We want a new set at the top of our building-kit range: an air-powered robot arm that someone of ten or older builds from our system pieces and then works by hand, with no app and no computer. We sell online, 50,000 a year, at about $130, and it should cost us under $32 to make, without cells. It travels as loose pieces in a parcel, so nothing longer than 150 mm. Leaks and missing pieces are most of our returns, so anything that holds air should arrive closed and tested.

It should take a 50 g block, 30 mm wide and high, off the table just outside its own stand and put it on a box 150 mm high. It must also carry those 50 g at 220 mm from the axis it turns on, without tipping. I want at least three quarters of a turn at the base, and half a turn of the block in its grip. Let go of the controls and it should stay put for a minute. Keep it within 300 mm square on the table and 700 g with cells. If somebody jams it, it has to cut its own current before anything overheats. It's for indoor use, and has to pass EN 71 and EN IEC 62115.

It has to fit what customers already own: 8 mm hole pitch, beams 7.4 x 7.8 mm, 4.9 mm pin holes with a 6.2 x 0.8 mm recess at each mouth, cross axles 4.7 mm over the tips with 1.8 mm arms, 4 x 2 mm air hose, and our 9 V four-pole leads. Power comes from AA cells. Our maker is a plastics and rubber moulder: four side cores in a tool at most, and no moulding over metal inserts.

## Design

**What 50 g at arm's length asks**

I take links of 144 mm (boom) and 152 mm (forearm), which are 18 and 19 hole pitches, with the shoulder 236 mm above the table. With the boom at its lowest and the elbow fully open, the wrist is then 262 mm from the base axis.

My mass estimates are 45 g for the boom, 30 g for the forearm and 65 g for wrist and hand. With the payload, the shoulder needs:

(0.045 × 70 + 0.030 × 209 + 0.115 × 278) × 9.81 / 1000 = 0.41 N m.

The elbow's worst case is less obvious. With the boom raised and the elbow folded, the forearm lies nearly level and asks about 0.18 N m, just where its cylinder has the shortest lever.

**Where air is worth having**

| Choice | Option | At the brief's limits | Result |
|---|---|---|---|
| Base turn | Cylinder on a lever | Dead centres keep it under 180° | Misses 270° |
| | Hand worm, 56:1 | Only the hoses end the turn; it also holds | Chosen |
| Shoulder | 5.8 mm bore | 6.7 N × 28.6 mm = 0.19 N m | Too weak |
| | 12 mm bore | 28.5 N × 28.6 mm = 0.82 N m | Chosen |
| Wrist | Driven | Another cylinder, valve and pair of hoses, with mass at the far end | Costs too much |
| | Hangs by its weight | No drive | Chosen |
| Support | On the 56 mm deep battery box | 28 mm tipping lever; it falls over | Rejected |
| | Spread stand | At least 124 mm | Chosen |

Air therefore works the shoulder, elbow and jaws, and two knobs do the turning. The $32 aim settles this: a driven wrist and two powered turns would each add a sealed unit and its controls.

**Two lifting cylinders of one kind**

Both have a 12 mm bore and a 28 mm stroke. I set the working pressure at 2.8 bar. Less a tenth for friction, the push is 113 mm² × 0.28 MPa × 0.9 = 28.5 N.

- **Shoulder:** the lever is 20 to 29 mm over a swing of 13° to 75°, which gives 0.58 to 0.82 N m.
- **Elbow:** the lever grows from 13 mm folded to 36 mm open, which gives 0.37 to 1.0 N m. Play can shorten the folded lever to about 11 mm. I estimate that this position then asks 1.6 bar, and it sets the working pressure.

Inserts can't be moulded over, so the steel rods are knurled, and piston and eye are pressed on.

**A pump that limits itself**

A geared 9 V motor turns a crank of 8 mm throw, one hole pitch, and a pump of 5.8 mm bore. The crank has a web on each side of the pump, so its pin is held at both ends.

The pump's dead space ends delivery at about 4.1 bar, so I leave out a relief valve. There the piston pushes back with 26.4 mm² × 0.41 MPa = 10.8 N. At the full 8 mm throw that is 0.087 N m, under the motor's 0.11 N m at stall.

If the crank is jammed, the motor draws about 0.85 A. A thermistor on its can trips at 0.7 A, and a resettable fuse on the switch board guards against shorts.

**Turning and staying put**

The worm's lead angle is atan(1/8) = 7°, so friction above about 0.12 locks the base. One knob turn moves it 6.4°. At full reach the arm tilts the turntable with about 0.37 N m. Over 46 mm between hooks and opposite rim that is 8 N, taken by snap hooks under a stiff collar.

Each valve's rubber seal covers both cylinder ports at centre. That traps the air and holds the arm.

The second knob turns the gripper through a shaft that follows the links. It has eight universal joints. In each pair at a hinge, one joint lies on the hinge axis, so no shaft has to slide. A 4:1 gear set in the wrist ends it.

**A hand that hangs**

Sideways the wrist swings on smooth pins, where the hand's 0.64 N rubs at a radius of 2.35 mm. At a friction coefficient of 0.3 that is 0.5 N mm, which leaves about 1°.

Inward and outward it swings on friction pins, which hold about 10 N mm. The empty hand's weight gives about 27, so it settles within 22° of plumb, except with the arm raised and stretched out, where the wrist meets its stop first. With the payload it settles within 8°.

The jaws open from 3 to 35 mm. Their small cylinder pulls 3.9 N between points 32 mm from the pivots, and the pads meet the block 64 mm down, so each jaw presses with about 1.7 N. Holding 0.49 N between two jaws needs a friction coefficient of only 0.14, which rubber gives.

**Pieces and processes**

| Pieces | Material | Process | What it asks of the shape |
|---|---|---|---|
| Beams, frames, connectors, bushes | ABS | Injection moulded | 0.6° draft from the middle; thick beams cored 3.2 mm deep from both faces |
| Pins, blocks with pins, axles, most gears, turntable tops, yokes, pistons, tees, valve levers | Acetal | Injection moulded | Pins and axles lie in the parting plane |
| Worm, planets, 8-tooth gears, joint crosses, pump rod eye | PA6 | Injection moulded | All run against acetal, except the wrist's middle gear, which meets nylon |
| Barrels, caps, valve cases and lids | ABS | Injection moulded, then bonded or welded | Bores open at one end for a core |
| Motor case and nose, battery box and hatches | ABS | Injection moulded | Snap catches lie where the mould or a side core can reach them |
| Piston rods | Stainless steel 304 | Headed, knurled, ground | Collar backs the seal |
| Seals, grommet; pads | NBR; EPDM | Pressed in moulds | Lips fold as they strip |
| Battery contacts | Phosphor bronze | Stamped, plated | Staked over pegs |
| Cell springs | Spring steel | Coiled, plated | Soldered to the contacts |

At 50,000 sets, moulds pay. Repeating a few beam lengths and pin types keeps their number down and makes lost pieces easy to replace.

Bought in are the DC motor, thermistor, pump check valve, slide switch, socket, the fuse and lamp on the FR4 switch board (neither is in the model yet), lead, hose and cells.

**Eleven hoses and one lead**

Five hoses feed the three valves from the pump through two tees, and two go to each cylinder. The gripper's pair passes a clip on the boom, with slack at the joints. The motor's lead leaves its case underneath, clear of the pump that swings behind it. The switch is off at centre and is the electrical stop.

**Building it and changing cells**

Cylinders, pump, valves, motor and battery box arrive closed. The customer builds the body outward from its lower frame, then adds the box and the stand. The arm is built from the gripper back to the column, lowered onto the turntable and fixed with two axles. Hoses go on last.

For new cells the box is pulled off its pins and a hatch lifted at each face. That is awkward, but it keeps the weight low.

**Check against the brief**

- **Block from table to 150 mm box:** missed, though the block is within reach. With the hand plumb, the pads meet the block about 17 mm up, 160 mm from the axis. Friction can leave the empty hand leaning inward over the stand, so it may need a nudge. Before release, smooth pins must take the place of the wrist's two friction pins, and the hand must take the block from the table unaided. Smooth pins hold only 0.5 N mm, so the hand's balance about the wrist has to be worked out first; how far the hoses and the shaft push the hand aside, and how long it swings, has to be tested. The model still has these two friction pins. The raised, folded arm holds the block's underside about 200 mm up.
- **30 mm width:** met, 35 mm.
- **50 g at 220 mm:** met by calculation. The wrist reaches 262 mm, and at least 248 mm remains at the pads if friction leaves the hand leaning inward. The shoulder needs 0.41 N m at 262 mm and has 0.82.
- **No tipping:** met on estimated masses. About 60 kg mm holds it down against 18.
- **Base 270°, grip 180°:** the gears allow both; to be tested with hoses fitted.
- **Stays put for a minute:** missed. The arm stays only with the valve levers put back to centre by hand, since no spring returns them; even then it is to be tested for leakage. Before release, each valve needs a spring that centres its lever against the seal's friction; its force has to be worked out and room found for it, as the lever's tray nearly fills the case, and the user must then hold the lever through the whole of a slow stroke. The model doesn't have these springs yet.
- **300 mm square:** met by the stand, 264 mm; the arm reaches out over its edge.
- **700 g:** not shown. I estimate 600 g with cells, but the masses of all pieces, hoses and lead have yet to be added up.
- **150 mm pieces:** met, 119 mm for the longest rigid piece; hoses and lead are coiled.
- **Jam protection, EN 71, EN IEC 62115:** to be tested.
- **System fit, AA cells, 9 V:** met for the 8 mm pitch, 7.4 × 7.8 mm beams, 4.9 mm holes with 6.2 × 0.8 mm recesses, 4.7 mm axles with 1.8 mm arms, and the four-pole lead on six 1.5 V cells. The hose is not shown to fit everywhere: most stubs are 3 mm thick, but the pump's is 3.8 mm and stretches the 2 mm bore by 90%. Tests must show that a child can push it on, or that stub must become thinner.
- **Arrives closed and tested:** the air units are closed at the factory and tested before they are packed. Every cylinder and valve is filled to 4.1 bar, the most that the pump gives, and every pump has to reach 2.8 bar against a closed hose. The leak that they may show is still to be set, and so is the check that finds missing pieces before the parcel is closed.
- **Built and worked from age ten:** no app or computer is needed; children of ten have yet to try the building, the controls and the cell change.
- **Four side cores, no moulded-over inserts:** met; the battery box's shell and the open frames use all four.
- **$32:** not costed; pieces, moulds, bought parts, factory assembly and packing must be added up before release. The hanging wrist, hand knobs, ABS structure and repeated pieces serve it.

The first three weak spots are my trade-offs; the fourth stays open:

- The arm is slow under load. At 2.8 bar a lifting rod moves 1.7 mm/s, or about 17 s for a full stroke.
- The folded elbow has little lever to spare.
- Turning the base also turns the gripper, by a quarter as much.
- Hoses between the valves bend on radii of only 5 to 7 mm and could kink; air must be shown to pass these bends in the kit's own hose, or the valves must move farther apart.

design.py (build123d, millimetres) builds the pieces and their assembly, and ends with product, the parts list, where each made piece names the folder of its shop programs. Its other words: bodies: what moves as one, the first standing still; joins: how the copies of a body hold; joints: a tree, each at 0 in the pose drawn; stops: copies that meet at the end of a range; loops: pins that close a linkage; couples: gears, screws, belts and cables; cables: drawn only; order: each copy with the way it comes from, and how far; show: about six seconds of the product at work; yearly: how many are made in a year; spec: the ratings, loads, sizes and flows of such a product; drives: what moves each axis; tools: tool points with their payload. Part 1 of 3:

FILE: design.py
"""Pneumatic brick-built robotic arm: moulded kit pieces, and how they are pinned together."""
import contextlib
import functools
import math

from build123d import *


# ---------------------------------------------------------------- the kit's standard faces
M = 8.0                         # one module: the hole pitch
WIDE, THICK, THIN = 7.4, 7.8, 3.9   # a beam across and along its holes; a thin beam
HOLE = 4.9                      # kit pin hole
RECESS, RECESS_DEEP = 6.2, 0.8  # at both mouths, for a pin's collar or lip
AXLE, AXLE_ARM, AXLE_SHORT = 4.7, 1.8, 0.4   # kit cross axle: over the tips, arm, length under n modules
GRIP = 0.03                     # a cross hole is so much smaller than the axle; the kit's moulds hold 0.01, and the cross carries the torque
LEAD_IN = 1.3
DRAFT, EASE = 0.6, 0.3          # draft; radius of inside corners
SIDE_WALL, POCKET_DEEP = 1.2, 3.2   # cored pockets between a beam's holes
SLIT = (1.0, 3.8)               # the slits in a bush's waist and in a triple block
BEND = math.degrees(math.atan2(4, 3))   # bent beams follow the 3-4-5 triangle
BRACE_BEND = 60                 # the kit's bent beam has 53 degrees; 60 closes the column's triangle without strain
PIN_TIGHT, PIN_FREE, PIN_BORE = 4.93, 4.7, 3.2   # friction pin, smooth pin
PIN_COLLAR, PIN_SLOT, PIN_SLOT_DEEP = 5.9, 1.0, 6.0
PIN_LIP, LIP_FOLDED = 5.5, 4.88   # over a pin's lips: free, and sprung together, when they form one circle that passes a pin hole
PIN_END = M - 0.1
PLAY = 0.2
GATE_SINK, GATE_NOTCH = 0.4, 1.2   # on a face that slides, the gate lies so deep; in a piston's land, in a notch so wide

# ---------------------------------------------------------------- gears
PRESSURE = 20
GEAR_FACE, GEAR_WEB = 3.7, 1.6
BEVEL_TEETH, BEVEL_OUT, BEVEL_BAND = 12, 14.0, 3.2
TABLE_TEETH, TABLE_INNER_TEETH = 56, 24
PINION, PINION_TIP, PINION_ROOT = 8, 4.75, 3.15   # teeth, radii; three of them run in the wrist's turntable
TABLE_TIP, TABLE_ROOT, TABLE_FACE = 28.65, 26.75, 4.0   # radii; stub teeth leave the worm a wall round its bore
TABLE_DECK, TABLE_SNAP, TABLE_CATCH = 25.5, 21.0, 0.5   # radii; the snap between the halves
TABLE_HOOKS, HOOK_ANGLE = 8, 18
HOOK_THICK, HOOK_ROOT, HOOK_FACE = 0.9, 2.8, -1.1   # a hook's leg, and the heights of its root and of its catch; it is strained 4 % going on
WORM_PITCH_R, WORM_TIP, WORM_ROOT, WORM_LONG = 4.0, 4.9, 3.15, 15.8

# ---------------------------------------------------------------- universal joint
YOKE_R, YOKE_ROOT, AXLE_REACH = 3.6, 5.2, 3.7   # the ears' root, and how near an axle comes to the joint's centre
YOKE_LONG = 11.2
EAR_HALF, EAR_GAP, TRUNNION, TRUNNION_END = 1.7, 4.5, 1.6, 2.85   # the ears are strained 4 % as the cross goes in
TRUNNION_PLAY, EAR_RAMP = 0.1, 0.35

# ---------------------------------------------------------------- pneumatics
STUB, STUB_BORE, STUB_LONG = 3.0, 1.2, 6.0   # takes the kit's 4 x 2 hose
FOOT_TOP = 4.0                  # the large barrel's underside, above the foot's pivot
EYE_SEAT, ROD_STEP = 3.3, 0.2   # a rod ends so far from its eye's centre; that end is so much thinner, so that its knurl misses the head seal's lip
# Cylinders and pump are greased when they are built
# "floor" lies above the foot's pivot; "collar" is headed on the rod, and is "back" long; "web" is the piston seal's thickness, "lip" its lips' length and root.
LARGE = dict(out=15.6, rim=14.4, cap=16.6, skirt=5.5, stub=7.8, neck=7.2, bore=12.0, rod=5.0, shut=47.2, stroke=28.0, floor=5.1, collar=9.0, back=2.2, web=1.2, lip=(0.8, 0.8))
SMALL = dict(out=8.0, rim=8.0, cap=10.0, skirt=3.4, stub=4.5, neck=5.2, bore=5.8, rod=3.0, shut=32.0, stroke=15.0, floor=3.8, collar=5.2, back=2.2, web=0.8, lip=(0.5, 0.35))
PUMP = SMALL | dict(cap=8.0, stub=4.0, shut=39.4, stroke=17.4, back=1.4, lip=(0.8, 0.35))
PUMP_EYE = 5.4                  # the width of the pump's rod eye, which runs between the crank's two webs
LIP_LONG, LIP_ROOT, LIP_TIP, LIP_PRESS = 0.8, 0.3, 0.25, 0.15   # a head seal's lip; every lip is free behind, and reaches so far past the face that it seals
SQUEEZE = 0.15                  # where a piston's seal is clamped it is so much thicker than its seat, as a share
LAND, PISTON_TOP = (0.2, 1.0), 1.9   # above the rod's end: the piston's guiding land, and the face that clamps the seal
SEAL_FLOAT = 0.3                # the pump's seal lifts so far off the collar on the way out, and is its inlet valve
MOUTH, MOUTH_LONG = 0.2, 2.3    # the taper that leads the lips into a bore and past the head port; at work they stay below it
PLUG, GLAND, BEAD, CAP_LID = 1.0, 0.8, 0.3, 1.1   # the head seal in the bore and on the rim, the bead that the cap flattens, and the cap over it
CAP_HOLE = 3.1
CHECK_D, CHECK_LONG = 2.0, 3.0  # duckbill in the pump's outlet
VALVE_HALF, VALVE_LOW, VALVE_TOP, VALVE_WALL = 9.6, 5.0, 20.0, 1.15
VALVE_PIVOT, VALVE_PORT_R, VALVE_PORT_ANGLE, VALVE_THROW = 14.5, 5.2, 60, 30   # the stubs stand 5.2 apart; a hose swells to 4.6 on one
VALVE_FACE, VALVE_POST = 2.7, 3.4   # the greased face that the seal slides on, and the lever's post, which is bonded into the lid
VALVE_SEAL = (3.3, 7.1, 77)     # radii and half angle
VALVE_SQUEEZE = 0.65            # 0.45 of it is left when the lever has backed onto the lid
VALVE_GRIP = 3.1 * M            # where the yellow grip begins

# ---------------------------------------------------------------- motor
MOTOR_WIDE, MOTOR_LONG, MOTOR_NOSE, MOTOR_CORNER, MOTOR_BORE = 23.6, 47.8, 7.8, 8.5, 21.4
MOTOR_LEAD = 44.0               # the lead leaves the underside so far behind the face, since the pump swings across the back
SUN, PLANET, RING, FINE = 12, 15, 42, 0.4   # teeth and module of both planetary stages
ORBIT = (SUN + PLANET) * FINE / 2
PLANET_FACE, CARRIER_PLATE, PLANET_PIN, PLANET_DISH = 2.25, 1.2, 2.0, 4.2   # a planet's gate lies in its dish
STAGE = PLANET_FACE + CARRIER_PLATE + 2 * PLAY
RING_FLOOR = -MOTOR_NOSE - PLAY - 2 * STAGE
CAN_FACE, CAN_D, CAN_FLATS, CAN_LONG, CAN_SHAFT = RING_FLOOR - 3.1, 20.0, 15.0, 25.0, 9.5   # the 130-size motor's catalogue sizes
CASE_FLOOR, GROMMET, CORE = 1.2, 4.2, 1.2   # the lead's two cores leave through a grommet
THERMISTOR, LEG = (5.0, 1.2, 7.0), 0.5   # it lies on a flat of the DC motor, in series with it
CLIP_ANGLES, CLIP_R, CLIP_WIDE, CLIP_LONG = (135, 315), 11.7, 3.2, 5.6   # the nose clips into the case

# ---------------------------------------------------------------- battery box
BOX_X, BOX_Y, BOX_Z, BOX_WALL = 28.2, 28.0, 12.0, 1.2   # half sizes
HATCH_HIGH, HATCH_IN = 4.6, 1.6
CELL_D, CELL_LONG, CELL_PITCH, CELL_Y, CELL_Z = 14.3, 50.3, 14.8, 3.2, 7.75   # IEC LR6 (AA)
PARTITION, CRADLE_X, CRADLE_HIGH = -19.6, 12.0, 3.2   # the cells lie in two cradle ribs
TAB_Y, TAB_WIDE, TAB_LONG, TAB_THICK, FINGER_LIP = 16.0, 7.0, 10.0, 1.0, 2.5   # a hatch's latches, on the box's ends
BARB, BARB_WIDE, BARB_Z = 0.5, 3.0, 4.3   # its catch slopes 45 degrees: 12 N on a finger lip lifts that end of the hatch
BAR_ROUND = 3.0                 # the edges of the eight bars that carry the box
BOX_FLOOR, PEG, PEG_IN, PEG_HEAD = 0.55, 1.6, 4.0, (2.6, 0.6)   # half the middle floor; the pegs that are staked over the contacts
STRIP, STRIP_R, CONTACT_WEB, CONTACT_PLATE, CONTACT_FOOT = 0.3, 0.9, 4.0, 7.0, 6.0
SPRING_D, SPRING_WIRE, SPRING_COILS, SPRING_FREE = 4.5, 0.45, 2.5, 5.2   # 3 to 6 N on any cell from 49.5 to 50.5 long
BOARD_LONG, BOARD_HIGH, BOARD_THICK, BOARD_BACK = 53.6, 23.4, 1.6, -20.35
SWITCH_X, SWITCH_THROW, SOCKET_X, LAMP_X, WIRE_PAD = 8.0, 3.0, -15.0, 22.5, (24.3, 4.5)

UP = (Align.CENTER, Align.CENTER, Align.MIN)
DOWN = (Align.CENTER, Align.CENTER, Align.MAX)
ALONG_X, ALONG_Y = (0, 90, 0), (90, 0, 0)
SLOPE = math.tan(math.radians(DRAFT))


def polar(r, degrees):
    return r * math.cos(math.radians(degrees)), r * math.sin(math.radians(degrees))


# ================================================================ features that the pieces share
def turned(*points):
    """A solid of revolution about Z from (radius, z) points."""
    with BuildPart() as body:
        with BuildSketch(Plane.XZ):
            Polygon(*points, align=None)
        revolve(axis=Axis.Z)
    return body.part


@functools.cache
def pin_hole(thick=THICK, d=HOLE):
    """A pin hole along Z with its two recesses, drafted from the middle."""
    top, step = thick / 2, thick / 2 - RECESS_DEEP
    half = [(d / 2 + step * SLOPE, step), (RECESS / 2 - RECESS_DEEP * SLOPE, step), (RECESS / 2, top), (0, top)]
    return turned(*[(r, -z) for r, z in half[::-1]], (d / 2, 0), *half)


@functools.cache
def cross(less=0.0):
    """The axle's section."""
    with BuildSketch() as section:
        Rectangle(M, AXLE_ARM - less)
        Rectangle(AXLE_ARM - less, M)
        Circle((AXLE - less) / 2, mode=Mode.INTERSECT)
    return section.sketch


@functools.cache
def cross_hole(long=THICK, blind=False):
    """A cross hole along Z that grips an axle, with a lead-in at each open mouth."""
    lead = min(LEAD_IN, long / 6)
    with BuildPart() as hole:
        low = -long / 2 + (0 if blind else lead)
        extrude(Pos(0, 0, low) * cross(GRIP), amount=long / 2 - lead - low)
        for side in (1,) if blind else (1, -1):
            with BuildSketch(Plane.XY.offset(side * (long / 2 - lead))):
                add(cross(GRIP))
            with BuildSketch(Plane.XY.offset(side * long / 2)):
                add(cross(-PLAY))
            loft(ruled=True)
    return hole.part


def corners(sketch):
    """The vertices at which an outline is not smooth."""
    def ways(vertex):
        return [e.tangent_at(t) for e in sketch.edges() for t in (0, 1) if (e.position_at(t) - Vector(vertex)).length < 1e-5]

    return [v for v in sketch.vertices() if abs(Vector.dot(*ways(v))) < 0.999]


def strip(lines, wide):
    """The outline of a bar along lines, with round ends and eased inside corners."""
    with BuildSketch() as outline:
        for a, b in lines:
            SlotCenterPoint(((a[0] + b[0]) / 2, (a[1] + b[1]) / 2), b, wide)
        if len(lines) > 1 and wide >= WIDE:
            fillet(corners(outline.sketch_local), EASE)
    return outline.sketch


def row(count, start=(0, 0), angle=0):
    return [(start[0] + polar(k * M, angle)[0], start[1] + polar(k * M, angle)[1]) for k in range(count)]


def liftarm(legs, crosses=(), thick=THICK):
    """Any beam: legs are rows of holes along Z; those in crosses take an axle. Thick ones are cored between the holes."""
    lines = [(leg[0], leg[-1]) for leg in legs]
    holes = {(round(x, 6), round(y, 6)): Pos(x, y) * Rot(0, 0, math.degrees(math.atan2(b[1] - a[1], b[0] - a[0])) % 90) for leg, (a, b) in zip(legs, lines) for x, y in leg}
    keyed = [at for h, at in holes.items() if any(math.dist(h, c) < 0.1 for c in crosses)]
    with BuildPart() as beam:
        extrude(strip(lines, WIDE), amount=thick / 2, taper=DRAFT)
        if thick == THICK:
            with BuildSketch(Plane.XY.offset(thick / 2)):
                add(strip(lines, WIDE - 2 * SIDE_WALL))
                with Locations(list(holes)):
                    Circle(WIDE / 2, mode=Mode.SUBTRACT)
            extrude(amount=-POCKET_DEEP, taper=DRAFT, mode=Mode.SUBTRACT)
        mirror(about=Plane.XY)
        for spots, cutter in (([at for at in holes.values() if at not in keyed], pin_hole(thick)), (keyed, cross_hole(thick))):
            if spots:
                with Locations(spots):
                    add(cutter, mode=Mode.SUBTRACT)
    return beam.part


# Each beam: its rows of holes, its cross holes, its thickness.
BEAMS = {f"Beam {n}": ([row(n)], [], THICK) for n in (2, 3, 5, 7, 9, 11, 13, 15)} | {
    "Crank beam": ([row(2)], [(0, 0)], THICK),
    "L beam 3x5": ([row(5), row(3, angle=90)], [], THICK),
    "L beam 2x4": ([row(4), row(2, angle=90)], [(3 * M, 0)], THICK),
    "T beam": ([row(3), row(3, (2 * M, -M), 90)], [], THICK),
    "Bent beam": ([row(7), row(3, (6 * M, 0), BEND)], [(0, 0), row(3, (6 * M, 0), BEND)[-1]], THICK),
    "Brace beam": ([row(7), row(3, (6 * M, 0), BRACE_BEND)], [(0, 0), row(3, (6 * M, 0), BRACE_BEND)[-1]], THICK),
    "Thin beam 2": ([row(2)], row(2), THIN),
    "Thin beam 3": ([row(3)], row(3)[::2], THIN),
    "Thin beam 4": ([row(4)], row(4)[::3], THIN),
    "Thin L beam": ([row(3), row(3, angle=90)], [(0, 0), (2 * M, 0), (0, 2 * M)], THIN),
    "Quarter ellipse": ([row(5), row(3, angle=90)], [(0, 0), (4 * M, 0), (0, 2 * M)], THIN),
}


# ================================================================ beams and frames
def make_beam(kind):
    return liftarm(*BEAMS[kind])


def make_quarter_ellipse():
    """A thin 3 x 5 L whose ends are tied by a grooved elliptical rim."""
    rim, groove, long, high = 4.0, 1.6, 4 * M + WIDE / 2 - 0.1, 2 * M + WIDE / 2 - 0.1

    def band(inset, wide, start):
        with BuildSketch() as sketch:
            Ellipse(long - inset, high - inset)
            Ellipse(long - inset - wide, high - inset - wide, mode=Mode.SUBTRACT)
            with Locations((start, start)):
                Rectangle(long, high, align=(Align.MIN, Align.MIN), mode=Mode.INTERSECT)
        return sketch.sketch

    with BuildPart() as plate:
        add(make_beam("Quarter ellipse"))
        extrude(band(0, rim, 3.2), amount=THIN / 2, both=True)
        for side in (1, -1):
            extrude(Pos(0, 0, side * THIN / 2) * band((rim - groove) / 2, groove, 4.2), amount=1.0, dir=(0, 0, -side), mode=Mode.SUBTRACT)
    return plate.part


FRAME_UPRIGHT = [(x * M, y * M) for x in (-3, -1, 1, 3) for y in (-2, 2)]
FRAME_ENDS = [(x * M, y * M) for x in (-3, 3) for y in (-1, 0, 1)]
FRAME_SIDES = {7: [(x * M, y * M) for x in (-2, 0, 2) for y in (-2, 2)], 11: [(x * M, y * M) for x in (-5, -4, -2, 0, 2, 4, 5) for y in (-2, 2)]}


@functools.cache
def barrel_pocket():
    """The pocket between two upright holes at x = -M and M, cored round the barrel of a hole along Y."""
    with BuildPart() as pocket:
        with BuildSketch(Plane.XY.offset(THICK / 2)):
            Rectangle(1.5 * M, 4.2)
            with Locations((-M, 0), (M, 0)):
                Circle(RECESS / 2 + 1, mode=Mode.SUBTRACT)
        extrude(amount=-2.0, taper=DRAFT)
        Cylinder(3.5, M, rotation=ALONG_Y, mode=Mode.SUBTRACT)
    return pocket.part


def make_frame(long):
    """An open frame, 5 x 7, or 5 x 11 with four arms."""
    inner = THICK / 2 - RECESS_DEEP     # notches stand for the inner recesses, which no slide reaches
    with BuildPart() as frame:
        with BuildSketch():
            if long == 7:
                RectangleRounded(6 * M + WIDE, 4 * M + WIDE, WIDE / 2)
            else:
                Rectangle(6 * M + WIDE, 4 * M + WIDE)
                with Locations((0, 2 * M), (0, -2 * M)):
                    Rectangle(10 * M + WIDE + 1, WIDE)
            Rectangle(6 * M - WIDE, 4 * M - WIDE, mode=Mode.SUBTRACT)
            with Locations([(x, y - math.copysign(inner + 1, y)) for x, y in FRAME_SIDES[long] if abs(x) < 3 * M]):
                Rectangle(RECESS, 2, mode=Mode.SUBTRACT)
            Rectangle(6 * M - 2 * inner, 2 * M + RECESS, mode=Mode.SUBTRACT)
            if long == 11:
                with Locations((5 * M, 0), (-5 * M, 0)):
                    Rectangle(2 * M + RECESS, 4 * M - 2 * inner, mode=Mode.SUBTRACT)
        extrude(amount=THICK / 2, taper=DRAFT)
        with Locations(FRAME_SIDES[7]):
            add(barrel_pocket(), mode=Mode.SUBTRACT)
        mirror(about=Plane.XY)
        if long == 11:
            with BuildSketch(Plane.XZ):
                SlotCenterToCenter(10 * M, THICK + 0.01)
            extrude(amount=3 * M, both=True, mode=Mode.INTERSECT)
        with Locations(FRAME_UPRIGHT):
            add(pin_hole(), mode=Mode.SUBTRACT)
        for places, turn in ((FRAME_SIDES[long], ALONG_Y), (FRAME_ENDS, ALONG_X)):
            with Locations(places):
                add(side_hole(), rotation=turn, mode=Mode.SUBTRACT)
    return frame.part


@functools.cache
def side_hole():
    """A pin hole that a slide forms: straight, so that one core can run through it."""
    top, step = THICK / 2, THICK / 2 - RECESS_DEEP
    return turned((0, -top), (RECESS / 2, -top), (RECESS / 2, -step), (HOLE / 2, -step), (HOLE / 2, step), (RECESS / 2, step), (RECESS / 2, top), (0, top))


# ================================================================ pins, axles and bushes
@functools.cache
def pin_end(d=PIN_TIGHT, collar=True):
    """One module of pin from z = 0 up: a split tube with two low lips, ramped both ways, that snap into a recess and pull out by hand."""
    r, bore, step, crest = d / 2, PIN_BORE / 2, M - 0.1 - RECESS_DEEP, LIP_FOLDED / 2
    rise = (PIN_LIP - LIP_FOLDED) / 2
    foot = [(PIN_COLLAR / 2, 0), (PIN_COLLAR / 2, RECESS_DEEP), (r, RECESS_DEEP)] if collar else [(r, 0)]
    with BuildPart() as end:
        add(turned((0, 0), *foot, (r, step + 0.3), (crest - 0.25, PIN_END), (0, PIN_END)))
        with Locations((-rise, 0), (rise, 0)):
            add(turned((0, step - 0.15), (crest - 0.45, step - 0.15), (crest, step + 0.3), (crest - 0.36, PIN_END), (0, PIN_END)))
        Cylinder(bore, M, align=UP, mode=Mode.SUBTRACT)
        with Locations((0, 0, PIN_END)):
            Box(PIN_SLOT, M, PIN_SLOT_DEEP, align=DOWN, mode=Mode.SUBTRACT)
    return end.part


def make_pin(d=PIN_TIGHT):
    with BuildPart() as pin:
        add(pin_end(d))
        mirror(about=Plane.XY)
    return pin.part


def long_shank(d=PIN_TIGHT):
    """Two modules of pin from z = 0 down."""
    with BuildPart() as shank:
        add(turned((PIN_BORE / 2, 0), (PIN_COLLAR / 2, 0), (PIN_COLLAR / 2, -RECESS_DEEP), (d / 2, -RECESS_DEEP), (d / 2, -M), (PIN_BORE / 2, -M)))
        with Locations((0, 0, -M)):
            add(pin_end(d, collar=False), rotation=(180, 0, 0))
    return shank.part


def make_long_pin():
    with BuildPart() as pin:
        with Locations((0, 0, M / 2)):
            add(pin_end())
            add(long_shank())
    return pin.part


def make_axle_pin(d=PIN_TIGHT):
    """Axle above z = 0, pin below."""
    with BuildPart() as pin:
        add(pin_end(d), rotation=(180, 0, 0))
        with Locations((0, 0, 0.05)):
            Cylinder(PIN_COLLAR / 2, RECESS_DEEP + 0.05, align=DOWN)
        extrude(cross(), amount=M - AXLE_SHORT / 2)
    return pin.part


@functools.cache
def bush_outside(long, flange, waist=6.5):
    """Two flanges and a waist; a full bush is slit on both sides."""
    r, top = WIDE / 2, long / 2
    half = [(waist / 2, top - flange - 0.4), (r, top - flange), (r, top), (0, top)]
    with BuildPart() as bush:
        add(turned(*[(x, -z) for x, z in half[::-1]], *half))
        if long == THICK:
            Box(SLIT[0], M, SLIT[1], mode=Mode.SUBTRACT)
    return bush.part


def make_stop_pin(d=PIN_TIGHT):
    """A long pin whose head is a bush with a cross socket; the head lies above z = M / 2."""
    with BuildPart() as pin:
        with Locations((0, 0, M / 2)):
            add(long_shank(d))
            Cylinder(PIN_COLLAR / 2, 0.4)
            Cylinder(PIN_BORE / 2 + 0.3, 1.0, align=DOWN)
        with Locations((0, 0, M)):
            add(bush_outside(THICK, 1.2, 6.3))
            add(cross_hole(blind=True), mode=Mode.SUBTRACT)
    return pin.part


def make_bearing_pin():
    """Two pins along Z, with a pin hole along Y between them."""
    with BuildPart() as pin:
        add(boss(), rotation=ALONG_Y)
        add(turned((0, -M / 2), (3.5, -M / 2), (3.5, M / 2), (0, M / 2)))
        for side in (0, 180):
            with Locations(Rot(side, 0, 0) * Pos(0, 0, M / 2)):
                add(pin_end())
        add(pin_hole(), rotation=ALONG_Y, mode=Mode.SUBTRACT)
    return pin.part


def make_axle(modules):
    long = modules * M - AXLE_SHORT
    with BuildPart() as axle:
        extrude(cross(), amount=long / 2, both=True)
        half = [(AXLE, long / 2 - 1.2), (AXLE / 2 - 0.4, long / 2), (0, long / 2)]
        add(turned(*[(r, -z) for r, z in half[::-1]], *half), mode=Mode.INTERSECT)
    return axle.part


def make_bush(long=THICK):
    with BuildPart() as bush:
        add(bush_outside(long, 1.2 if long == THICK else 1.0))
        add(cross_hole(long), mode=Mode.SUBTRACT)
    return bush.part


# ================================================================ connectors
@functools.cache
def boss(d=WIDE, long=THICK):
    """A round boss along Z, drafted from the middle."""
    end = d / 2 - long / 2 * SLOPE
    return turned((0, -long / 2), (end, -long / 2), (d / 2, 0), (end, long / 2), (0, long / 2))


# Each cross block: its holes from the origin along X, as (axis, takes an axle).
BLOCKS = {
    "Cross block 2": [("z", True), ("y", False)],
    "Cross block 3": [("z", True), ("y", False), ("z", True)],
    "Double pin block": [("z", True), ("y", False), ("y", False)],
    "Triple block": [("z", False), ("y", True), ("z", False)],
}


def make_cross_block(kind):
    holes = BLOCKS[kind]
    last = (len(holes) - 1) * M
    with BuildPart() as block:
        with BuildSketch():
            SlotCenterPoint((last / 2, 0), (last, 0), WIDE)
            if holes[-1][0] == "y":
                with Locations((last, 0)):
                    Rectangle(M + 1, WIDE)
            if kind == "Triple block":      # waisted round the boss of its cross hole
                with Locations((M, WIDE / 2), (M, -WIDE / 2)):
                    RectangleRounded(M + 1.4, 2.4, 1.0, mode=Mode.SUBTRACT)
        extrude(amount=THICK / 2, both=True, taper=DRAFT)
        if kind == "Triple block":
            with Locations((M, 0)):
                Cylinder(3.5, THICK, rotation=ALONG_Y)
            with Locations((0, 0), (last, 0)):
                Box(SLIT[0], M, SLIT[1], mode=Mode.SUBTRACT)
        if holes[-1][0] == "y":
            with BuildSketch(Plane.XZ):
                SlotCenterPoint((last / 2 - M, 0), (last, 0), THICK + 0.01)
            extrude(amount=M, both=True, mode=Mode.INTERSECT)
        for k, (axis, keyed) in enumerate(holes):
            with Locations((k * M, 0)):
                add(cross_hole() if keyed else pin_hole() if axis == "z" else side_hole(), rotation=ALONG_Y if axis == "y" else (0, 0, 0), mode=Mode.SUBTRACT)
    return block.part


@functools.cache
def fluted():
    """The ribbed section round a cross socket."""
    with BuildSketch() as section:
        Rectangle(M, 4.2)
        Rectangle(4.2, M)
        Circle(WIDE / 2, mode=Mode.INTERSECT)
    return section.sketch


def make_axle_sleeve():
    with BuildPart() as sleeve:
        extrude(fluted(), amount=PIN_END, both=True)
        add(cross_hole(2 * PIN_END), mode=Mode.SUBTRACT)
    return sleeve.part


def make_pin_sleeve():
    """Joins two pins; their lips snap into the window in its middle."""
    step = PIN_END - RECESS_DEEP
    half = [(HOLE / 2, step), (RECESS / 2, step), (RECESS / 2, PIN_END), (THICK / 2, PIN_END)]
    with BuildPart() as sleeve:
        add(turned(*[(r, -z) for r, z in half[::-1]], *half))
        Box(PIN_LIP + 0.1, M, 2 * (M - step), mode=Mode.SUBTRACT)
    return sleeve.part


def make_eye_connector(sockets):
    """A pin hole along Y, with a cross socket above it (an end eye) or above and below (a straight connector)."""
    with BuildPart() as connector:
        add(boss(), rotation=ALONG_Y)
        for side in (0, 180)[:sockets]:
            with Locations(Rot(side, 0, 0)):
                Cylinder(WIDE / 2 - 0.1, M + THICK / 2, align=UP)
                with Locations((0, 0, M)):
                    add(cross_hole(blind=True), mode=Mode.SUBTRACT)
        add(pin_hole(), rotation=ALONG_Y, mode=Mode.SUBTRACT)
    return connector.part


def make_hose_clip():
    """Two lugs with cross holes along Y straddle the boom's shaft; two holes along Z beside them take the hoses."""
    with BuildPart() as clip:
        with BuildSketch():
            with Locations((M, 0)):
                SlotCenterToCenter(M, WIDE, rotation=90)
                Rectangle(M + 5, M + WIDE, align=(Align.MAX, Align.CENTER))
            with Locations((M - WIDE / 2, 0)):
                RectangleRounded(2 * M, M + PLAY, EASE, align=(Align.MAX, Align.CENTER), mode=Mode.SUBTRACT)
        extrude(amount=THICK / 2, both=True, taper=DRAFT)
        with BuildSketch(Plane.XZ):
            SlotCenterPoint((M, 0), (2 * M, 0), THICK + 0.01)
        extrude(amount=2 * M, both=True, mode=Mode.INTERSECT)
        with Locations((M, M / 2), (M, -M / 2)):
            add(pin_hole(), mode=Mode.SUBTRACT)
        extrude(Plane.XZ * cross(GRIP), amount=2 * M, both=True, mode=Mode.SUBTRACT)
    return clip.part


def make_four_pin_block():
    """Three modules long: pins along Y at both ends, end holes along Z, the middle hole along Y."""
    with BuildPart() as block:
        extrude(strip([((-M, 0), (M, 0))], THICK), amount=THICK / 2, both=True, taper=DRAFT)
        for x in (-M, M):
            for side in (90, -90):
                with Locations(Pos(x, 0) * Rot(side, 0, 0)):
                    add(side_pin())
        with Locations((-M, 0), (M, 0)):
            add(pin_hole(), mode=Mode.SUBTRACT)
        add(side_hole(), rotation=ALONG_Y, mode=Mode.SUBTRACT)
    return block.part


@functools.cache
def side_pin():
    """A pin that grows out of a block's flank."""
    with BuildPart() as pin:
        with Locations((0, 0, M / 2)):
            add(pin_end())
            Cylinder(PIN_COLLAR / 2, 1.3, align=DOWN)
    return pin.part


CORNER_HOLES = [(0, 0), (2 * M, 0), (0, 2 * M)]


def make_corner_block():
    """A 3 x 3 L with three holes along Z; each leg has two pins, and a hole between them that is notched on the inside."""
    legs = [(CORNER_HOLES[0], end) for end in CORNER_HOLES[1:]]
    middles = [Pos(M, 0), Pos(0, M) * Rot(0, 0, -90)]
    with BuildPart() as block:
        with BuildSketch():
            add(strip(legs, WIDE))
            with Locations([at * Pos(0, THICK / 2 - RECESS_DEEP + 0.98) for at in middles]):
                RectangleRounded(RECESS + PLAY, 2, EASE, mode=Mode.SUBTRACT)
        extrude(amount=THICK / 2, taper=DRAFT)
        with Locations(middles):
            add(barrel_pocket(), mode=Mode.SUBTRACT)
        mirror(about=Plane.XY)
        with Locations(middles):
            add(side_hole(), rotation=ALONG_Y, mode=Mode.SUBTRACT)
        for k in (0, 2 * M):
            with Locations(Pos(k, 0) * Rot(90, 0, 0), Pos(0, k) * Rot(0, 0, -90) * Rot(90, 0, 0)):
                add(side_pin())
        with Locations(CORNER_HOLES):
            add(pin_hole(), mode=Mode.SUBTRACT)
    return block.part


def make_pad():
    with BuildPart() as pad:
        extrude(strip([((0, 0), (M, 0))], WIDE), amount=THICK / 2, both=True)
        with Locations(row(2)):
            add(cross_hole(), mode=Mode.SUBTRACT)
    return pad.part


# ================================================================ gears
def half_tooth(r, teeth, module, backlash):
    """Half the angle that an involute tooth spans at radius r."""
    pitch, alpha = teeth * module / 2, math.radians(PRESSURE)
    at_r = math.acos(min(1.0, pitch * math.cos(alpha) / r))
    return math.degrees((math.pi * module / 2 - backlash) / (2 * pitch) + math.tan(alpha) - alpha - math.tan(at_r) + at_r)


@functools.cache
def gear_outline(teeth, module=1.0, phase=0.0, tip=None, root=None, backlash=None):
    """Involute teeth; the first lies phase pitches from X."""
    tip, root = tip or (teeth / 2 + 0.9) * module, root or (teeth / 2 - 1.25) * module
    radii = (root, (root + tip) / 2 + 0.15 * module, tip)
    halves = [half_tooth(r, teeth, module, 0.15 * module if backlash is None else backlash) for r in radii]
    edges = []
    for k in range(teeth):
        middle = (k + phase) * 360 / teeth
        up, down = ([polar(r, middle + side * h) for r, h in zip(radii, halves)] for side in (-1, 1))
        edges += [Edge.make_three_point_arc(*up), Edge.make_line(up[-1], down[-1]), Edge.make_three_point_arc(*down[::-1]), Edge.make_line(down[0], polar(root, middle + 360 / teeth - halves[0]))]
    return Face(Wire(edges))


def make_spur_gear(teeth):
    """Teeth lie a quarter pitch off the cross hole, so that two gears mesh on axles that stand alike."""
    with BuildPart() as gear:
        extrude(gear_outline(teeth, phase=0.25), amount=GEAR_FACE / 2, both=True)
        for side in (1, -1):
            with Locations((0, 0, side * GEAR_FACE / 2)):
                Cylinder(teeth / 2 - 2.05, GEAR_FACE - GEAR_WEB, mode=Mode.SUBTRACT)
        add(boss(7.0))
        with PolarLocations(*((M / math.sqrt(2) + 0.4, 4, 45) if teeth == 24 else (4.8, 4, 45))):
            Cylinder(HOLE / 2 if teeth == 24 else 1.0, THICK, mode=Mode.SUBTRACT)
        add(cross_hole(), mode=Mode.SUBTRACT)
    return gear.part


def make_pinion():
    """Stub teeth in line with the cross hole, which leave a wall round it."""
    with BuildPart() as gear:
        extrude(gear_outline(PINION, tip=PINION_TIP, root=PINION_ROOT, backlash=0.25), amount=THICK / 2, both=True)
        add(cross_hole(), mode=Mode.SUBTRACT)
    return gear.part


@functools.cache
def bevel_outline(height):
    """The teeth of a 45 degree bevel gear, cut square to its axis at that height under the apex."""
    cone = BEVEL_TEETH / math.sqrt(2)
    flank = [(height * math.tan(math.pi / 4 + math.atan(rise / cone)), half_tooth(cone + rise, 2 * cone, 1, 0.22) * math.sqrt(2)) for rise in (-1.25, -0.05, 0.9)]
    with BuildSketch() as outline:
        Polygon(*[polar(r, k * 360 / BEVEL_TEETH + side * h) for k in range(BEVEL_TEETH) for side in (-1, 1) for r, h in flank[::-side]], align=None)
    return outline.sketch


def make_bevel_gear(double):
    """The apex lies one module along Z from the origin. The double gear also serves as a hand knob."""
    band = BEVEL_BAND / 2
    with BuildPart() as gear:
        extrude(bevel_outline(M - band), amount=band)
        loft([Pos(0, 0, z) * bevel_outline(M - z) for z in (band, THICK / 2)], ruled=True)
        Cylinder(BEVEL_OUT / 2, M * 2, mode=Mode.INTERSECT)
        if double:
            mirror(about=Plane.XY)
        with Locations((0, 0, 0 if double else THIN / 2)):
            add(cross_hole(THICK if double else THIN), mode=Mode.SUBTRACT)
    return gear.part


def make_worm():
    """Single start, right hand, module 1; the thread's crest crosses +X at z = 0."""
    lead, slope = math.pi, math.tan(math.radians(PRESSURE))
    flank = [(r, lead / 4 + 0.14 + (r - WORM_PITCH_R) * slope) for r in (WORM_ROOT, WORM_TIP + 0.2)]
    with BuildPart() as groove:
        with BuildSketch(Plane.XZ):
            Polygon(*[(r, -w) for r, w in flank], *flank[::-1], align=None)
        with BuildLine():
            Helix(lead, lead, WORM_PITCH_R)
        sweep(is_frenet=True)
    with BuildPart() as worm:
        Cylinder(WORM_TIP, WORM_LONG, rotation=(0, 0, 90))
        for k in range(-4, 3):
            with Locations((0, 0, (k + 0.5) * lead)):
                add(groove.part, mode=Mode.SUBTRACT)
        for end in (0, 180):        # the thread ends blunt
            with BuildSketch(Plane((Rot(end, 0, 0) * Pos(0, 0, WORM_LONG / 2)))):
                Rectangle(2 * M, M, align=(Align.CENTER, Align.MAX))
                Circle(WORM_ROOT + 0.02, mode=Mode.SUBTRACT)
            extrude(amount=-1.1, mode=Mode.SUBTRACT)
        add(cross_hole(WORM_LONG), mode=Mode.SUBTRACT)
    return worm.part


def table_lugs(foot):
    """Two lugs one module above z = 0, with three holes each along Y."""
    thick = THICK - RECESS_DEEP
    with BuildPart() as lugs:
        with BuildSketch(Plane.XY.offset(foot)):
            with Locations((0, 2 * M + RECESS_DEEP / 2)):
                Rectangle(2 * M + WIDE + 0.2, thick)
        extrude(amount=M + WIDE / 2 - foot, taper=DRAFT)
        with BuildSketch(Plane.XZ):
            with Locations((0, M)):
                SlotCenterToCenter(2 * M, WIDE + 0.2)
            Rectangle(4 * M, 2 * M)
        extrude(amount=3 * M, both=True, mode=Mode.INTERSECT)
        with Locations([(k * M, 2 * M, M) for k in (-1, 0, 1)]):
            add(side_hole(), rotation=ALONG_Y, mode=Mode.SUBTRACT)
        mirror(about=Plane.XZ)
    return lugs.part


def round_the_table(*points):
    """A section of (radius, z) points, swept through the angle of each hook."""
    with BuildPart() as segment:
        with BuildSketch(Plane.XZ.rotated((0, 0, -HOOK_ANGLE / 2))):
            Polygon(*points, align=None)
        revolve(axis=Axis.Z, revolution_arc=HOOK_ANGLE)
    return [Rot(0, 0, k * 360 / TABLE_HOOKS) * segment.part for k in range(TABLE_HOOKS)]


def table_windows():
    """The mould reaches the back of each hook through a window in the deck."""
    inner, outer = TABLE_SNAP - PLAY, TABLE_SNAP + TABLE_CATCH + 2 * PLAY + 0.1
    return round_the_table((inner, HOOK_FACE), (outer - 0.1, HOOK_FACE), (outer, M / 2 + 0.4), (inner - 0.1, M / 2 + 0.4))


def make_turntable_top():
    """The toothed half. Hooks on long springy legs, which hang in a groove, snap under the base's collar."""
    low, under, deck, tip = -TABLE_FACE / 2, TABLE_FACE / 2 + 0.1, THICK / 2, TABLE_SNAP + PLAY
    leg = tip + TABLE_CATCH + PLAY
    back = leg + HOOK_THICK
    groove = [(TABLE_SNAP - 1.0, under), (TABLE_SNAP - 0.7, HOOK_ROOT), (back + 1.0, HOOK_ROOT), (back + 1.1, 0.7)]
    with BuildPart() as top:
        add(turned((0, under), *groove, (TABLE_ROOT - 1.5, 0.7), (TABLE_ROOT - 1.4, low), (TABLE_DECK, low), (TABLE_DECK, deck - 0.6), (TABLE_DECK - 0.6, deck), (0, deck)))
        add(round_the_table((leg, HOOK_ROOT + 0.2), (leg, HOOK_FACE), (tip, HOOK_FACE), (tip, HOOK_FACE - 0.4), (tip + 0.3, low), (back, low), (back + 0.1, HOOK_ROOT + 0.2)))
        add(table_windows(), mode=Mode.SUBTRACT)
        extrude(gear_outline(TABLE_INNER_TEETH, tip=13.0, root=11.35, backlash=-0.1), amount=M, mode=Mode.SUBTRACT)
        add(table_lugs(deck - 0.1))
        with BuildSketch(Plane.XY.offset(low)):
            add(gear_outline(TABLE_TEETH, phase=0.5, tip=TABLE_TIP, root=TABLE_ROOT, backlash=0.3))
            Circle(TABLE_DECK, mode=Mode.SUBTRACT)
        extrude(amount=TABLE_FACE)
    return top.part


def make_turntable_base():
    """The plain half: a flat ring, a stiff barbed collar, and two lugs below with holes along X.
    A pad inside each lug backs the bevel gear that turns in its middle hole"""
    low, face, wall, high = -THICK / 2, -TABLE_FACE / 2 - PLAY, TABLE_SNAP - 1.2, TABLE_FACE / 2 - 0.1
    barb, catch, pad = TABLE_SNAP + PLAY + TABLE_CATCH, HOOK_FACE + PLAY, 2 * M - THICK / 2
    with BuildPart() as base:
        add(turned((14.5, low), (TABLE_DECK + 0.5, low), (TABLE_DECK + 0.5, face), (TABLE_SNAP, face), (TABLE_SNAP, catch), (barb, catch), (barb, catch + 0.4), (TABLE_SNAP - 0.2, high), (wall + 0.05, high), (wall, face), (14.5, face)))
        add(table_lugs(THICK / 2 - 0.1), rotation=(180, 0, 90))
        with BuildSketch(Plane.XY.offset(low - PLAY)):
            with GridLocations(2 * pad + 1.1, 1, 2, 1):
                Rectangle(1.1, WIDE)
        extrude(amount=-WIDE, taper=DRAFT)
        with Locations((0, 0, -M)):
            Cylinder(HOLE / 2, 4 * M, rotation=ALONG_X, mode=Mode.SUBTRACT)
    return base.part


def make_yoke():
    """Half a universal joint, about the joint's centre: ears on X, ramped inside their tips, and a cross socket along +Z."""
    gap, socket = EAR_GAP / 2, YOKE_LONG - AXLE_REACH
    with BuildPart() as yoke:
        with BuildSketch(Plane.YZ):
            Circle(EAR_HALF)
            Rectangle(2 * EAR_HALF, YOKE_ROOT, align=(Align.CENTER, Align.MIN))
        extrude(amount=M, both=True)
        with BuildSketch(Plane.XZ):
            side = [(gap + EAR_RAMP, -EAR_HALF), (gap, -TRUNNION / 2 - 0.3), (gap, YOKE_ROOT)]
            Polygon(*side, *[(-x, z) for x, z in side[::-1]], align=None)
        extrude(amount=M, both=True, mode=Mode.SUBTRACT)
        add(turned((0, -YOKE_R), (YOKE_R - 1.0, -EAR_HALF - 0.5), (YOKE_R - 0.15, -0.9), (YOKE_R - 0.15, YOKE_ROOT), (0, YOKE_ROOT)), mode=Mode.INTERSECT)
        add(turned((0, YOKE_ROOT), (YOKE_R, YOKE_ROOT), (YOKE_R, YOKE_ROOT + 1.2), (3.25, YOKE_ROOT + 1.6), (3.25, YOKE_LONG - 1.6), (YOKE_R, YOKE_LONG - 1.2), (YOKE_R, YOKE_LONG), (0, YOKE_LONG)))
        Cylinder((TRUNNION + TRUNNION_PLAY) / 2, M, rotation=ALONG_X, mode=Mode.SUBTRACT)
        with Locations((0, 0, AXLE_REACH + socket / 2)):
            add(cross_hole(socket, blind=True), mode=Mode.SUBTRACT)
    return yoke.part


def make_joint_cross():
    """Four trunnions on X and Y. Their ends are ramped above and below, where they spread the ears, and full on the flanks that drive."""
    shoulder, r = (EAR_GAP - TRUNNION_PLAY) / 2, TRUNNION / 2
    half = [(1.1, shoulder), (r, shoulder), (r, TRUNNION_END), (0, TRUNNION_END)]
    gable = [(TRUNNION_END - 2 * EAR_RAMP, 2 * r - 0.2), (TRUNNION_END, 0.2)]
    gable += [(x, -z) for x, z in gable[::-1]]
    with BuildPart() as arm:
        add(turned(*[(x, -z) for x, z in half[::-1]], *half), rotation=ALONG_X)
        with BuildSketch(Plane.XZ):
            Polygon(*gable, *[(-x, z) for x, z in gable[::-1]], align=None)
        extrude(amount=M, both=True, mode=Mode.INTERSECT)
    with BuildPart() as spider:
        Cylinder(1.7, 2.4)
        add(arm.part)
        add(arm.part, rotation=(0, 0, 90))
    return spider.part


# ================================================================ cylinders, pump, valves
def seal_seat(size):
    """The collar's face, above the rod's end."""
    return PISTON_TOP + size["web"] + SEAL_FLOAT * (size is PUMP)


def seal_hub(size):
    """The radius within which a piston's seal is clamped, and outside which its lips are free."""
    return size["bore"] / 2 - PLAY - size["lip"][1] - 0.05


def chamber_top(size):
    """The barrel's rim, above the foot's pivot."""
    return size["floor"] + seal_seat(size) + size["back"] + size["stroke"] + PLUG


def ports(size):
    """Heights of the hose stubs, which point along +X: the foot's, then the head's."""
    foot = 2.3 if size is LARGE else size["floor"] + 0.4
    return (foot,) if size is PUMP else (foot, chamber_top(size) - MOUTH_LONG + STUB_BORE / 2)


def stub(start, d=STUB):
    """A hose stub along Z, tapered at its tip."""
    end = start + STUB_LONG
    return turned((0, start - 1.5), (d / 2, start - 1.5), (d / 2, end - 1), (d / 2 - 0.2, end), (0, end))


FOOT_DUCT = 5.2                 # the large barrel's foot port rises into the chamber here


def make_barrel(size):
    """Foot eye along Y at the origin, bore along Z, stubs along X."""
    out, bore, floor, top = size["out"] / 2, size["bore"] / 2, size["floor"], chamber_top(size)
    shoulder = top - size["skirt"] - 0.1
    with BuildPart() as tube:
        with BuildSketch(Plane.XZ):
            with Locations((0, FOOT_TOP - 0.1)):
                Rectangle(4 * out, shoulder - FOOT_TOP + 0.1, align=(Align.CENTER, Align.MIN))
        extrude(amount=out + 1, both=True, taper=DRAFT)
        Cylinder(out, top, align=UP, mode=Mode.INTERSECT)
    with BuildPart() as barrel:
        with BuildSketch(Plane.XZ):
            Circle(WIDE / 2)
            Rectangle(WIDE, FOOT_TOP + 0.3, align=(Align.CENTER, Align.MIN))
        extrude(amount=THICK / 2, both=True, taper=DRAFT)
        if size is LARGE:
            add(tube.part)
            with Locations((0, 0, shoulder - 1)):
                Cylinder(size["rim"] / 2, top - shoulder + 1, align=UP)
            with Locations((FOOT_DUCT - 0.4, 0, FOOT_TOP + 0.3)):
                Box(4.2, 3.4, 3.8, align=DOWN)
        else:
            with Locations((0, 0, floor - 0.5)):
                Cylinder(out, top - floor + 0.5, align=UP)
        for z in ports(size):
            with Locations((0, 0, z)):
                add(stub(size["stub"], STUB + 0.8 * (size is PUMP)), rotation=ALONG_X)
        add(turned((0, floor), (bore, floor), (bore, top - MOUTH_LONG - 0.05), (bore + MOUTH, top), (0, top)), mode=Mode.SUBTRACT)
        add(pin_hole(), rotation=ALONG_Y, mode=Mode.SUBTRACT)
        for z in ports(size):
            with Locations((FOOT_DUCT - STUB_BORE / 2 if z < floor else bore - 0.6, 0, z)):
                Cylinder(STUB_BORE / 2, 3 * M, rotation=ALONG_X, align=UP, mode=Mode.SUBTRACT)
        if size is LARGE:
            with Locations((FOOT_DUCT, 0, ports(size)[0] - 0.7)):
                Cylinder(0.7, floor, align=UP, mode=Mode.SUBTRACT)
        if size is PUMP:
            with Locations((size["stub"] + STUB_LONG - CHECK_LONG, 0, ports(size)[0])):
                Cylinder(CHECK_D / 2 - 0.1, M, rotation=ALONG_X, align=UP, mode=Mode.SUBTRACT)
    return barrel.part


def cap_slot(size):
    """Lets a cap's skirt pass the head's stub."""
    with BuildPart() as slot:
        with BuildSketch(Plane.YZ):
            with Locations((0, STUB_BORE / 2 - MOUTH_LONG - size["skirt"] / 2)):
                SlotCenterToCenter(size["skirt"], STUB + 0.3, rotation=90)
        extrude(amount=M + 1)
    return slot.part


def make_cap(size):
    """Its skirt centres it on the barrel, and a step inside lands on the rim (z = 0); it clamps the head seal's flange and guides the rod."""
    out, rim, guide = size["cap"] / 2, size["rim"] / 2, (size["rod"] + PLAY) / 2
    low, high = -size["skirt"], GLAND + CAP_LID
    with BuildPart() as cap:
        add(turned((guide, high), (out - 0.1, high), (out, low), (rim + 0.1, low), (rim + 0.03, 0), (rim - 0.3, 0), (rim - 0.3, GLAND), (guide, GLAND)))
        if size is LARGE:
            with Locations((0, 0, low + 2.8)):
                Cylinder(CAP_HOLE / 2, 3 * M, rotation=ALONG_Y, mode=Mode.SUBTRACT)
        add(cap_slot(size), mode=Mode.SUBTRACT)
    return cap.part


def make_pump_cap():
    """A spigot centres it in the barrel's mouth (z = 0). It has no seal: the pump draws its air along the rod."""
    out, guide, mouth = PUMP["cap"] / 2, (PUMP["rod"] + PLAY) / 2, PUMP["bore"] / 2 + MOUTH - 0.03
    return turned((guide, -PLUG), (mouth - PLUG * MOUTH / MOUTH_LONG, -PLUG), (mouth, 0), (out, 0), (out, CAP_LID), (guide, CAP_LID))


def make_head_seal(size):
    """A flange whose bead the cap squeezes onto the rim (z = 0), a plug that cushions the stroke's end, and inside that a lip on the rod."""
    r, plug, out = size["rod"] / 2, size["bore"] / 2 + 0.1, size["rim"] / 2 - 0.4
    heel, bead = r + PLAY, GLAND + BEAD
    lip = [(heel, 0), (r - LIP_PRESS, -LIP_LONG), (r - LIP_PRESS + LIP_TIP, -LIP_LONG), (heel + LIP_ROOT, 0)]
    return turned(*lip, (heel + LIP_ROOT + 0.1, 0), (heel + LIP_ROOT + 0.15, -PLUG), (plug, -PLUG), (plug, 0), (out, 0), (out, GLAND), (out - 0.15, bead), (plug + 0.15, bead), (plug, GLAND), (heel, GLAND))


def rod_profile(size):
    """(radius, z) from the rod's lower end: a knurl for the piston, a collar that backs the seal, the shank, and a thinner knurl for the eye."""
    r, collar, seat, end = size["rod"] / 2, size["collar"] / 2, seal_seat(size), size["shut"] - size["floor"] - EYE_SEAT
    top, neck, thin = seat + size["back"], end + EYE_SEAT - eye_neck(size), r - ROD_STEP
    face = min(collar - 0.2, seal_hub(size) - 0.05)
    return [(0, 0), (r - 0.2, 0), (r, 0.2), (r, seat), (face, seat), (collar, seat + 1.0), (collar, top - 0.2), (collar - 0.2, top), (r, top),
            (r, neck - 0.4), (thin, neck), (thin, end - 0.2), (thin - 0.2, end), (0, end)]


def make_rod(size):
    return turned(*rod_profile(size))


def make_piston(size):
    """Pressed onto the rod's knurl: its land runs in the bore, and its boss clamps the seal. The pump's only carries its seal along, and has a groove for the air."""
    hole, land, hub = size["rod"] / 2 - 0.04, (size["bore"] - PLAY) / 2, seal_hub(size)
    with BuildPart() as piston:
        add(turned((hole, LAND[0]), (land - 0.15, LAND[0]), (land, LAND[0] + 0.15), (land, LAND[1]), (hub, LAND[1]), (hub, PISTON_TOP), (hole, PISTON_TOP)))
        with Locations((0, land - GATE_SINK, 0)):
            Box(GATE_NOTCH, M, M, align=(Align.CENTER, Align.MIN, Align.CENTER), mode=Mode.SUBTRACT)
        if size is PUMP:
            with Locations((0, 0, PISTON_TOP)):
                Box(M, 0.8, 0.3, align=DOWN, mode=Mode.SUBTRACT)
    return piston.part


def make_piston_seal(size):
    """A rubber disc that clears the bore, with a lip toward each chamber. The pump's has one lip, and is loose on the rod."""
    bore, top, (long, root) = size["bore"] / 2, seal_seat(size), size["lip"]
    heel, tip, low = bore - PLAY, bore + LIP_PRESS, top - size["web"]
    hole, under = (size["rod"] / 2 + PLAY, low) if size is PUMP else (size["rod"] / 2 - 0.05, low - SQUEEZE * size["web"])
    lower = [(heel - root, under), (tip - LIP_TIP, low - long), (tip, low - long), (heel, low)]
    upper = [] if size is PUMP else [(tip, top + long), (tip - LIP_TIP, top + long), (heel - root, top)]
    return turned((hole, under), *lower, (heel, top), *upper, (hole, top))


def eye_neck(size):
    """From the eye's centre to the end of its neck, which stays clear of the cap."""
    return min(size["shut"] - chamber_top(size) - GLAND - CAP_LID - PLAY, 7.4)


def make_rod_eye(size):
    """Eye along Y at the origin; the rod's knurl is pressed in from below."""
    with BuildPart() as eye:
        add(boss(WIDE, PUMP_EYE if size is PUMP else THICK), rotation=ALONG_Y)
        Cylinder(size["neck"] / 2, eye_neck(size), align=DOWN)
        add(pin_hole(), rotation=ALONG_Y, mode=Mode.SUBTRACT)
        with Locations((0, 0, -EYE_SEAT)):
            Cylinder(size["rod"] / 2 - ROD_STEP - 0.04, M, align=DOWN, mode=Mode.SUBTRACT)
    return eye.part


def make_check_valve():
    with BuildPart() as valve:
        Cylinder(CHECK_D / 2, CHECK_LONG, align=UP)
        Cylinder(0.4, CHECK_LONG, align=UP, mode=Mode.SUBTRACT)
    return valve.part


def make_tee():
    with BuildPart() as tee:
        Sphere(2.3)
        for turn in (ALONG_X, (0, -90, 0), (-90, 0, 0)):
            add(stub(2.0), rotation=turn)
        Cylinder(0.7, 3 * M, rotation=ALONG_X, mode=Mode.SUBTRACT)
        Cylinder(STUB_BORE / 2, 2 * M, rotation=(-90, 0, 0), align=UP, mode=Mode.SUBTRACT)
    return tee.part


# The valve lies in XY with its eyes on X and its lever along +Y; the stubs point along +Z.
VALVE_PORTS = [(polar(VALVE_PORT_R, a - 90)[0], VALVE_PIVOT + polar(VALVE_PORT_R, a - 90)[1]) for a in (-VALVE_PORT_ANGLE, 0, VALVE_PORT_ANGLE)]


def valve_outline(inset=0.0):
    with BuildSketch() as outline:
        with Locations((0, (VALVE_LOW + VALVE_TOP) / 2)):
            RectangleRounded(2 * (VALVE_HALF - inset), VALVE_TOP - VALVE_LOW - 2 * inset, 1.5 - inset)
    return outline.sketch


def valve_slot():
    """The lever's way out of the case; its ends are the lever's stops."""
    throw = math.radians(VALVE_THROW)
    half = (VALVE_TOP - VALVE_PIVOT) * math.tan(throw) + AXLE / 2 / math.cos(throw)
    with BuildPart() as slot:
        with BuildSketch(Plane.XY.offset(-VALVE_FACE)):
            with Locations((0, VALVE_TOP)):
                Rectangle(2 * half + 0.1, 3)
        extrude(amount=2 * VALVE_FACE, taper=DRAFT)
    return slot.part

def make_valve_case():
    """An open tray with the three ports in its floor."""
    with BuildPart() as case:
        extrude(Pos(0, 0, -VALVE_FACE) * valve_outline(), amount=VALVE_FACE + THICK / 2, taper=DRAFT)
        for x in (-M, M):
            with BuildSketch(Plane.XY.offset(-VALVE_FACE)):
                with Locations((x, 0)):
                    Circle(WIDE / 2)
            extrude(amount=VALVE_FACE + THICK / 2, taper=DRAFT)
            with BuildSketch(Plane.XY.offset(-VALVE_FACE)):
                with Locations((x * 0.8, VALVE_LOW - 1)):
                    Rectangle(2.4, 3)
            extrude(amount=VALVE_FACE + THICK / 2, taper=DRAFT)
        extrude(Pos(0, 0, -VALVE_FACE) * valve_outline(VALVE_WALL), amount=2 * VALVE_FACE, taper=DRAFT, mode=Mode.SUBTRACT)
        add(valve_slot(), mode=Mode.SUBTRACT)
        with Locations((0, VALVE_PIVOT)):
            add(turned((0, -THICK / 2), (VALVE_POST / 2 - 0.3, -THICK / 2), (VALVE_POST / 2 - 0.07, 0.3 - THICK / 2), (VALVE_POST / 2, VALVE_FACE), (0, VALVE_FACE)))
        with Locations(VALVE_PORTS):
            add(turned((0, VALVE_FACE), (STUB / 2 + 0.05, VALVE_FACE), (STUB / 2 - 0.05, THICK / 2 + STUB_LONG), (0, THICK / 2 + STUB_LONG)))
            Cylinder(STUB_BORE / 2, 3 * M, mode=Mode.SUBTRACT)
        with Locations((-M, 0), (M, 0)):
            add(turned((0, -VALVE_FACE), (HOLE / 2 + 0.08, -VALVE_FACE), (HOLE / 2, THICK / 2), (0, THICK / 2)), mode=Mode.SUBTRACT)
    return case.part


def make_valve_lid():
    """Closes the tray, holds the post's end and completes the two eyes."""
    with BuildPart() as lid:
        with BuildSketch(Plane.XY.offset(-THICK / 2)):
            add(valve_outline())
            with Locations((-M, 0), (M, 0)):
                Circle(WIDE / 2)
            with Locations([(x * 0.8, VALVE_LOW - 1) for x in (-M, M)]):
                Rectangle(2.4, 3)
            with Locations((-M, 0), (M, 0)):
                Circle(HOLE / 2 + 0.08, mode=Mode.SUBTRACT)
            with Locations((0, VALVE_PIVOT)):
                Circle(VALVE_POST / 2 - 0.03, mode=Mode.SUBTRACT)
        extrude(amount=THICK / 2 - VALVE_FACE)
    return lid.part


def sector(inner, outer, half_angle):
    """Part of a ring about the origin, centred on -Y."""
    with BuildSketch() as sketch:
        Circle(outer)
        if inner:
            Circle(inner, mode=Mode.SUBTRACT)
        Polygon((0, 0), *[polar(3 * outer, a - 90) for a in (-half_angle, 0, half_angle)], align=None, mode=Mode.INTERSECT)
    return sketch.sketch


def make_valve_lever():
    """About its pivot: a cross stem along +Y, and a tray below that carries the seal."""
    low = PLAY - VALVE_FACE
    with BuildPart() as lever:
        extrude(Pos(0, 0, low) * sector(0, VALVE_SEAL[1] + 1.0, VALVE_SEAL[2] + 12), amount=-low + 1.5)
        add(boss(VALVE_POST + 2.4, -2 * low))
        extrude(Plane.XZ * cross(), amount=VALVE_PIVOT - VALVE_GRIP - M + PLAY)
        extrude(sector(*VALVE_SEAL), amount=M, mode=Mode.SUBTRACT)
        Cylinder(VALVE_POST / 2 + PLAY / 2, M, mode=Mode.SUBTRACT)
    return lever.part


def make_valve_seal():
    """Covers both outer ports at centre; thrown, its groove joins the middle port to one and the other lies open."""
    with BuildPart() as seal:
        extrude(sector(*VALVE_SEAL), amount=VALVE_FACE + VALVE_SQUEEZE)
        with BuildSketch(Plane.XY.offset(VALVE_FACE - 1.4)):
            SlotArc(CenterArc((0, 0), VALVE_PORT_R, -90 - VALVE_THROW, 2 * VALVE_THROW), 1.7)
        extrude(amount=M, mode=Mode.SUBTRACT)
    return seal.part


# ================================================================ motor: the front face is z = 0, the output points along +Z
MOTOR_HOLES = [polar(M, a) for a in (0, 90, 180, 270)]
PLANET_PLACES = [polar(ORBIT, a) for a in (0, 120, 240)]


def motor_outline(z):
    """The case's section, drafted from z = 0."""
    inset = abs(z) * SLOPE
    with BuildSketch(Plane.XY.offset(z)) as outline:
        RectangleRounded(MOTOR_WIDE - 2 * inset, MOTOR_WIDE - 2 * inset, MOTOR_CORNER - inset)
    return outline.sketch


def clip_ways(z, inner, outer, wide, deep, taper):
    """A drafted channel at each clip, between two radii, from z down."""
    with BuildPart() as ways:
        with BuildSketch(Plane.XY.offset(z)):
            with Locations([Rot(0, 0, angle) * Pos((inner + outer) / 2, 0) for angle in CLIP_ANGLES]):
                Rectangle(outer - inner, wide)
        extrude(amount=-deep, taper=taper)
    return ways.part


def nose_flutes():
    """The mould reaches the back of each barb along these."""
    return clip_ways(THICK / 2, CLIP_R - 0.14, CLIP_R + 3, CLIP_WIDE + 0.5, THICK + CLIP_LONG, DRAFT)


def case_slots():
    return clip_ways(0, CLIP_R - 2, CLIP_R + 0.15, CLIP_WIDE + 0.4, CLIP_LONG + 2.4, DRAFT)


def make_motor_nose():
    """The output's bearing, with four pin holes round it, four cored pockets, and two clips behind."""
    back, barb = -THICK / 2, -THICK / 2 - CLIP_LONG
    with BuildPart() as clips:
        add(clip_ways(back, CLIP_R - 1.0, CLIP_R + 0.7, CLIP_WIDE, CLIP_LONG + 2, DRAFT))
        add(turned((0, back), (CLIP_R + 0.55, back), (CLIP_R + 0.55, barb - 0.5), (CLIP_R, barb - 2), (0, barb - 2)), mode=Mode.INTERSECT)
    with BuildPart() as nose:
        loft([motor_outline(z) for z in (-THICK / 2, 0, THICK / 2)], ruled=True)
        add(clips.part)
        add(nose_flutes(), mode=Mode.SUBTRACT)
        add(turned((0, -THICK / 2), (WIDE / 2 + 0.15, -THICK / 2), (WIDE / 2 + 0.1, 0), (WIDE / 2 + 0.15, THICK / 2), (0, THICK / 2)), mode=Mode.SUBTRACT)
        with Locations(MOTOR_HOLES):
            add(pin_hole(), mode=Mode.SUBTRACT)
        with BuildSketch(Plane.XY.offset(-THICK / 2)):
            with PolarLocations(M + 0.4, 4, 45):
                Circle(2.1)
        extrude(amount=THICK / 2 + 2.4, taper=DRAFT, mode=Mode.SUBTRACT)
    return nose.part


def grommet_seat():
    """Half the case's width where the lead leaves it."""
    return MOTOR_WIDE / 2 - (MOTOR_LEAD - MOTOR_NOSE) * SLOPE


def make_motor_case():
    """A cup from its rim (z = 0) down: two notches key the ring gear, two ledges take the clips, and a pad backs the DC motor."""
    deep = MOTOR_LONG - MOTOR_NOSE
    floor, pad = CASE_FLOOR - deep, CAN_FACE + MOTOR_NOSE - CAN_LONG - 2.1
    with BuildPart() as case:
        loft([motor_outline(z) for z in (0, -deep)], ruled=True)
        add(turned((0, 0), (MOTOR_BORE / 2, 0), (MOTOR_BORE / 2 - deep * SLOPE, floor), (3, floor), (2.9, pad), (0, pad)), mode=Mode.SUBTRACT)
        with PolarLocations(MOTOR_BORE / 2, 2, 45):
            Box(1.6, 2.2, 2, align=DOWN, mode=Mode.SUBTRACT)
        add(case_slots(), mode=Mode.SUBTRACT)
        add(clip_ways(0.1 - CLIP_LONG, CLIP_R + 0.02, CLIP_R + 3, CLIP_WIDE + 0.4, deep, -DRAFT), mode=Mode.SUBTRACT)
        with Locations((0, -grommet_seat(), MOTOR_NOSE - MOTOR_LEAD)):
            Cylinder(GROMMET / 2, 4, rotation=ALONG_Y, mode=Mode.SUBTRACT)
    return case.part
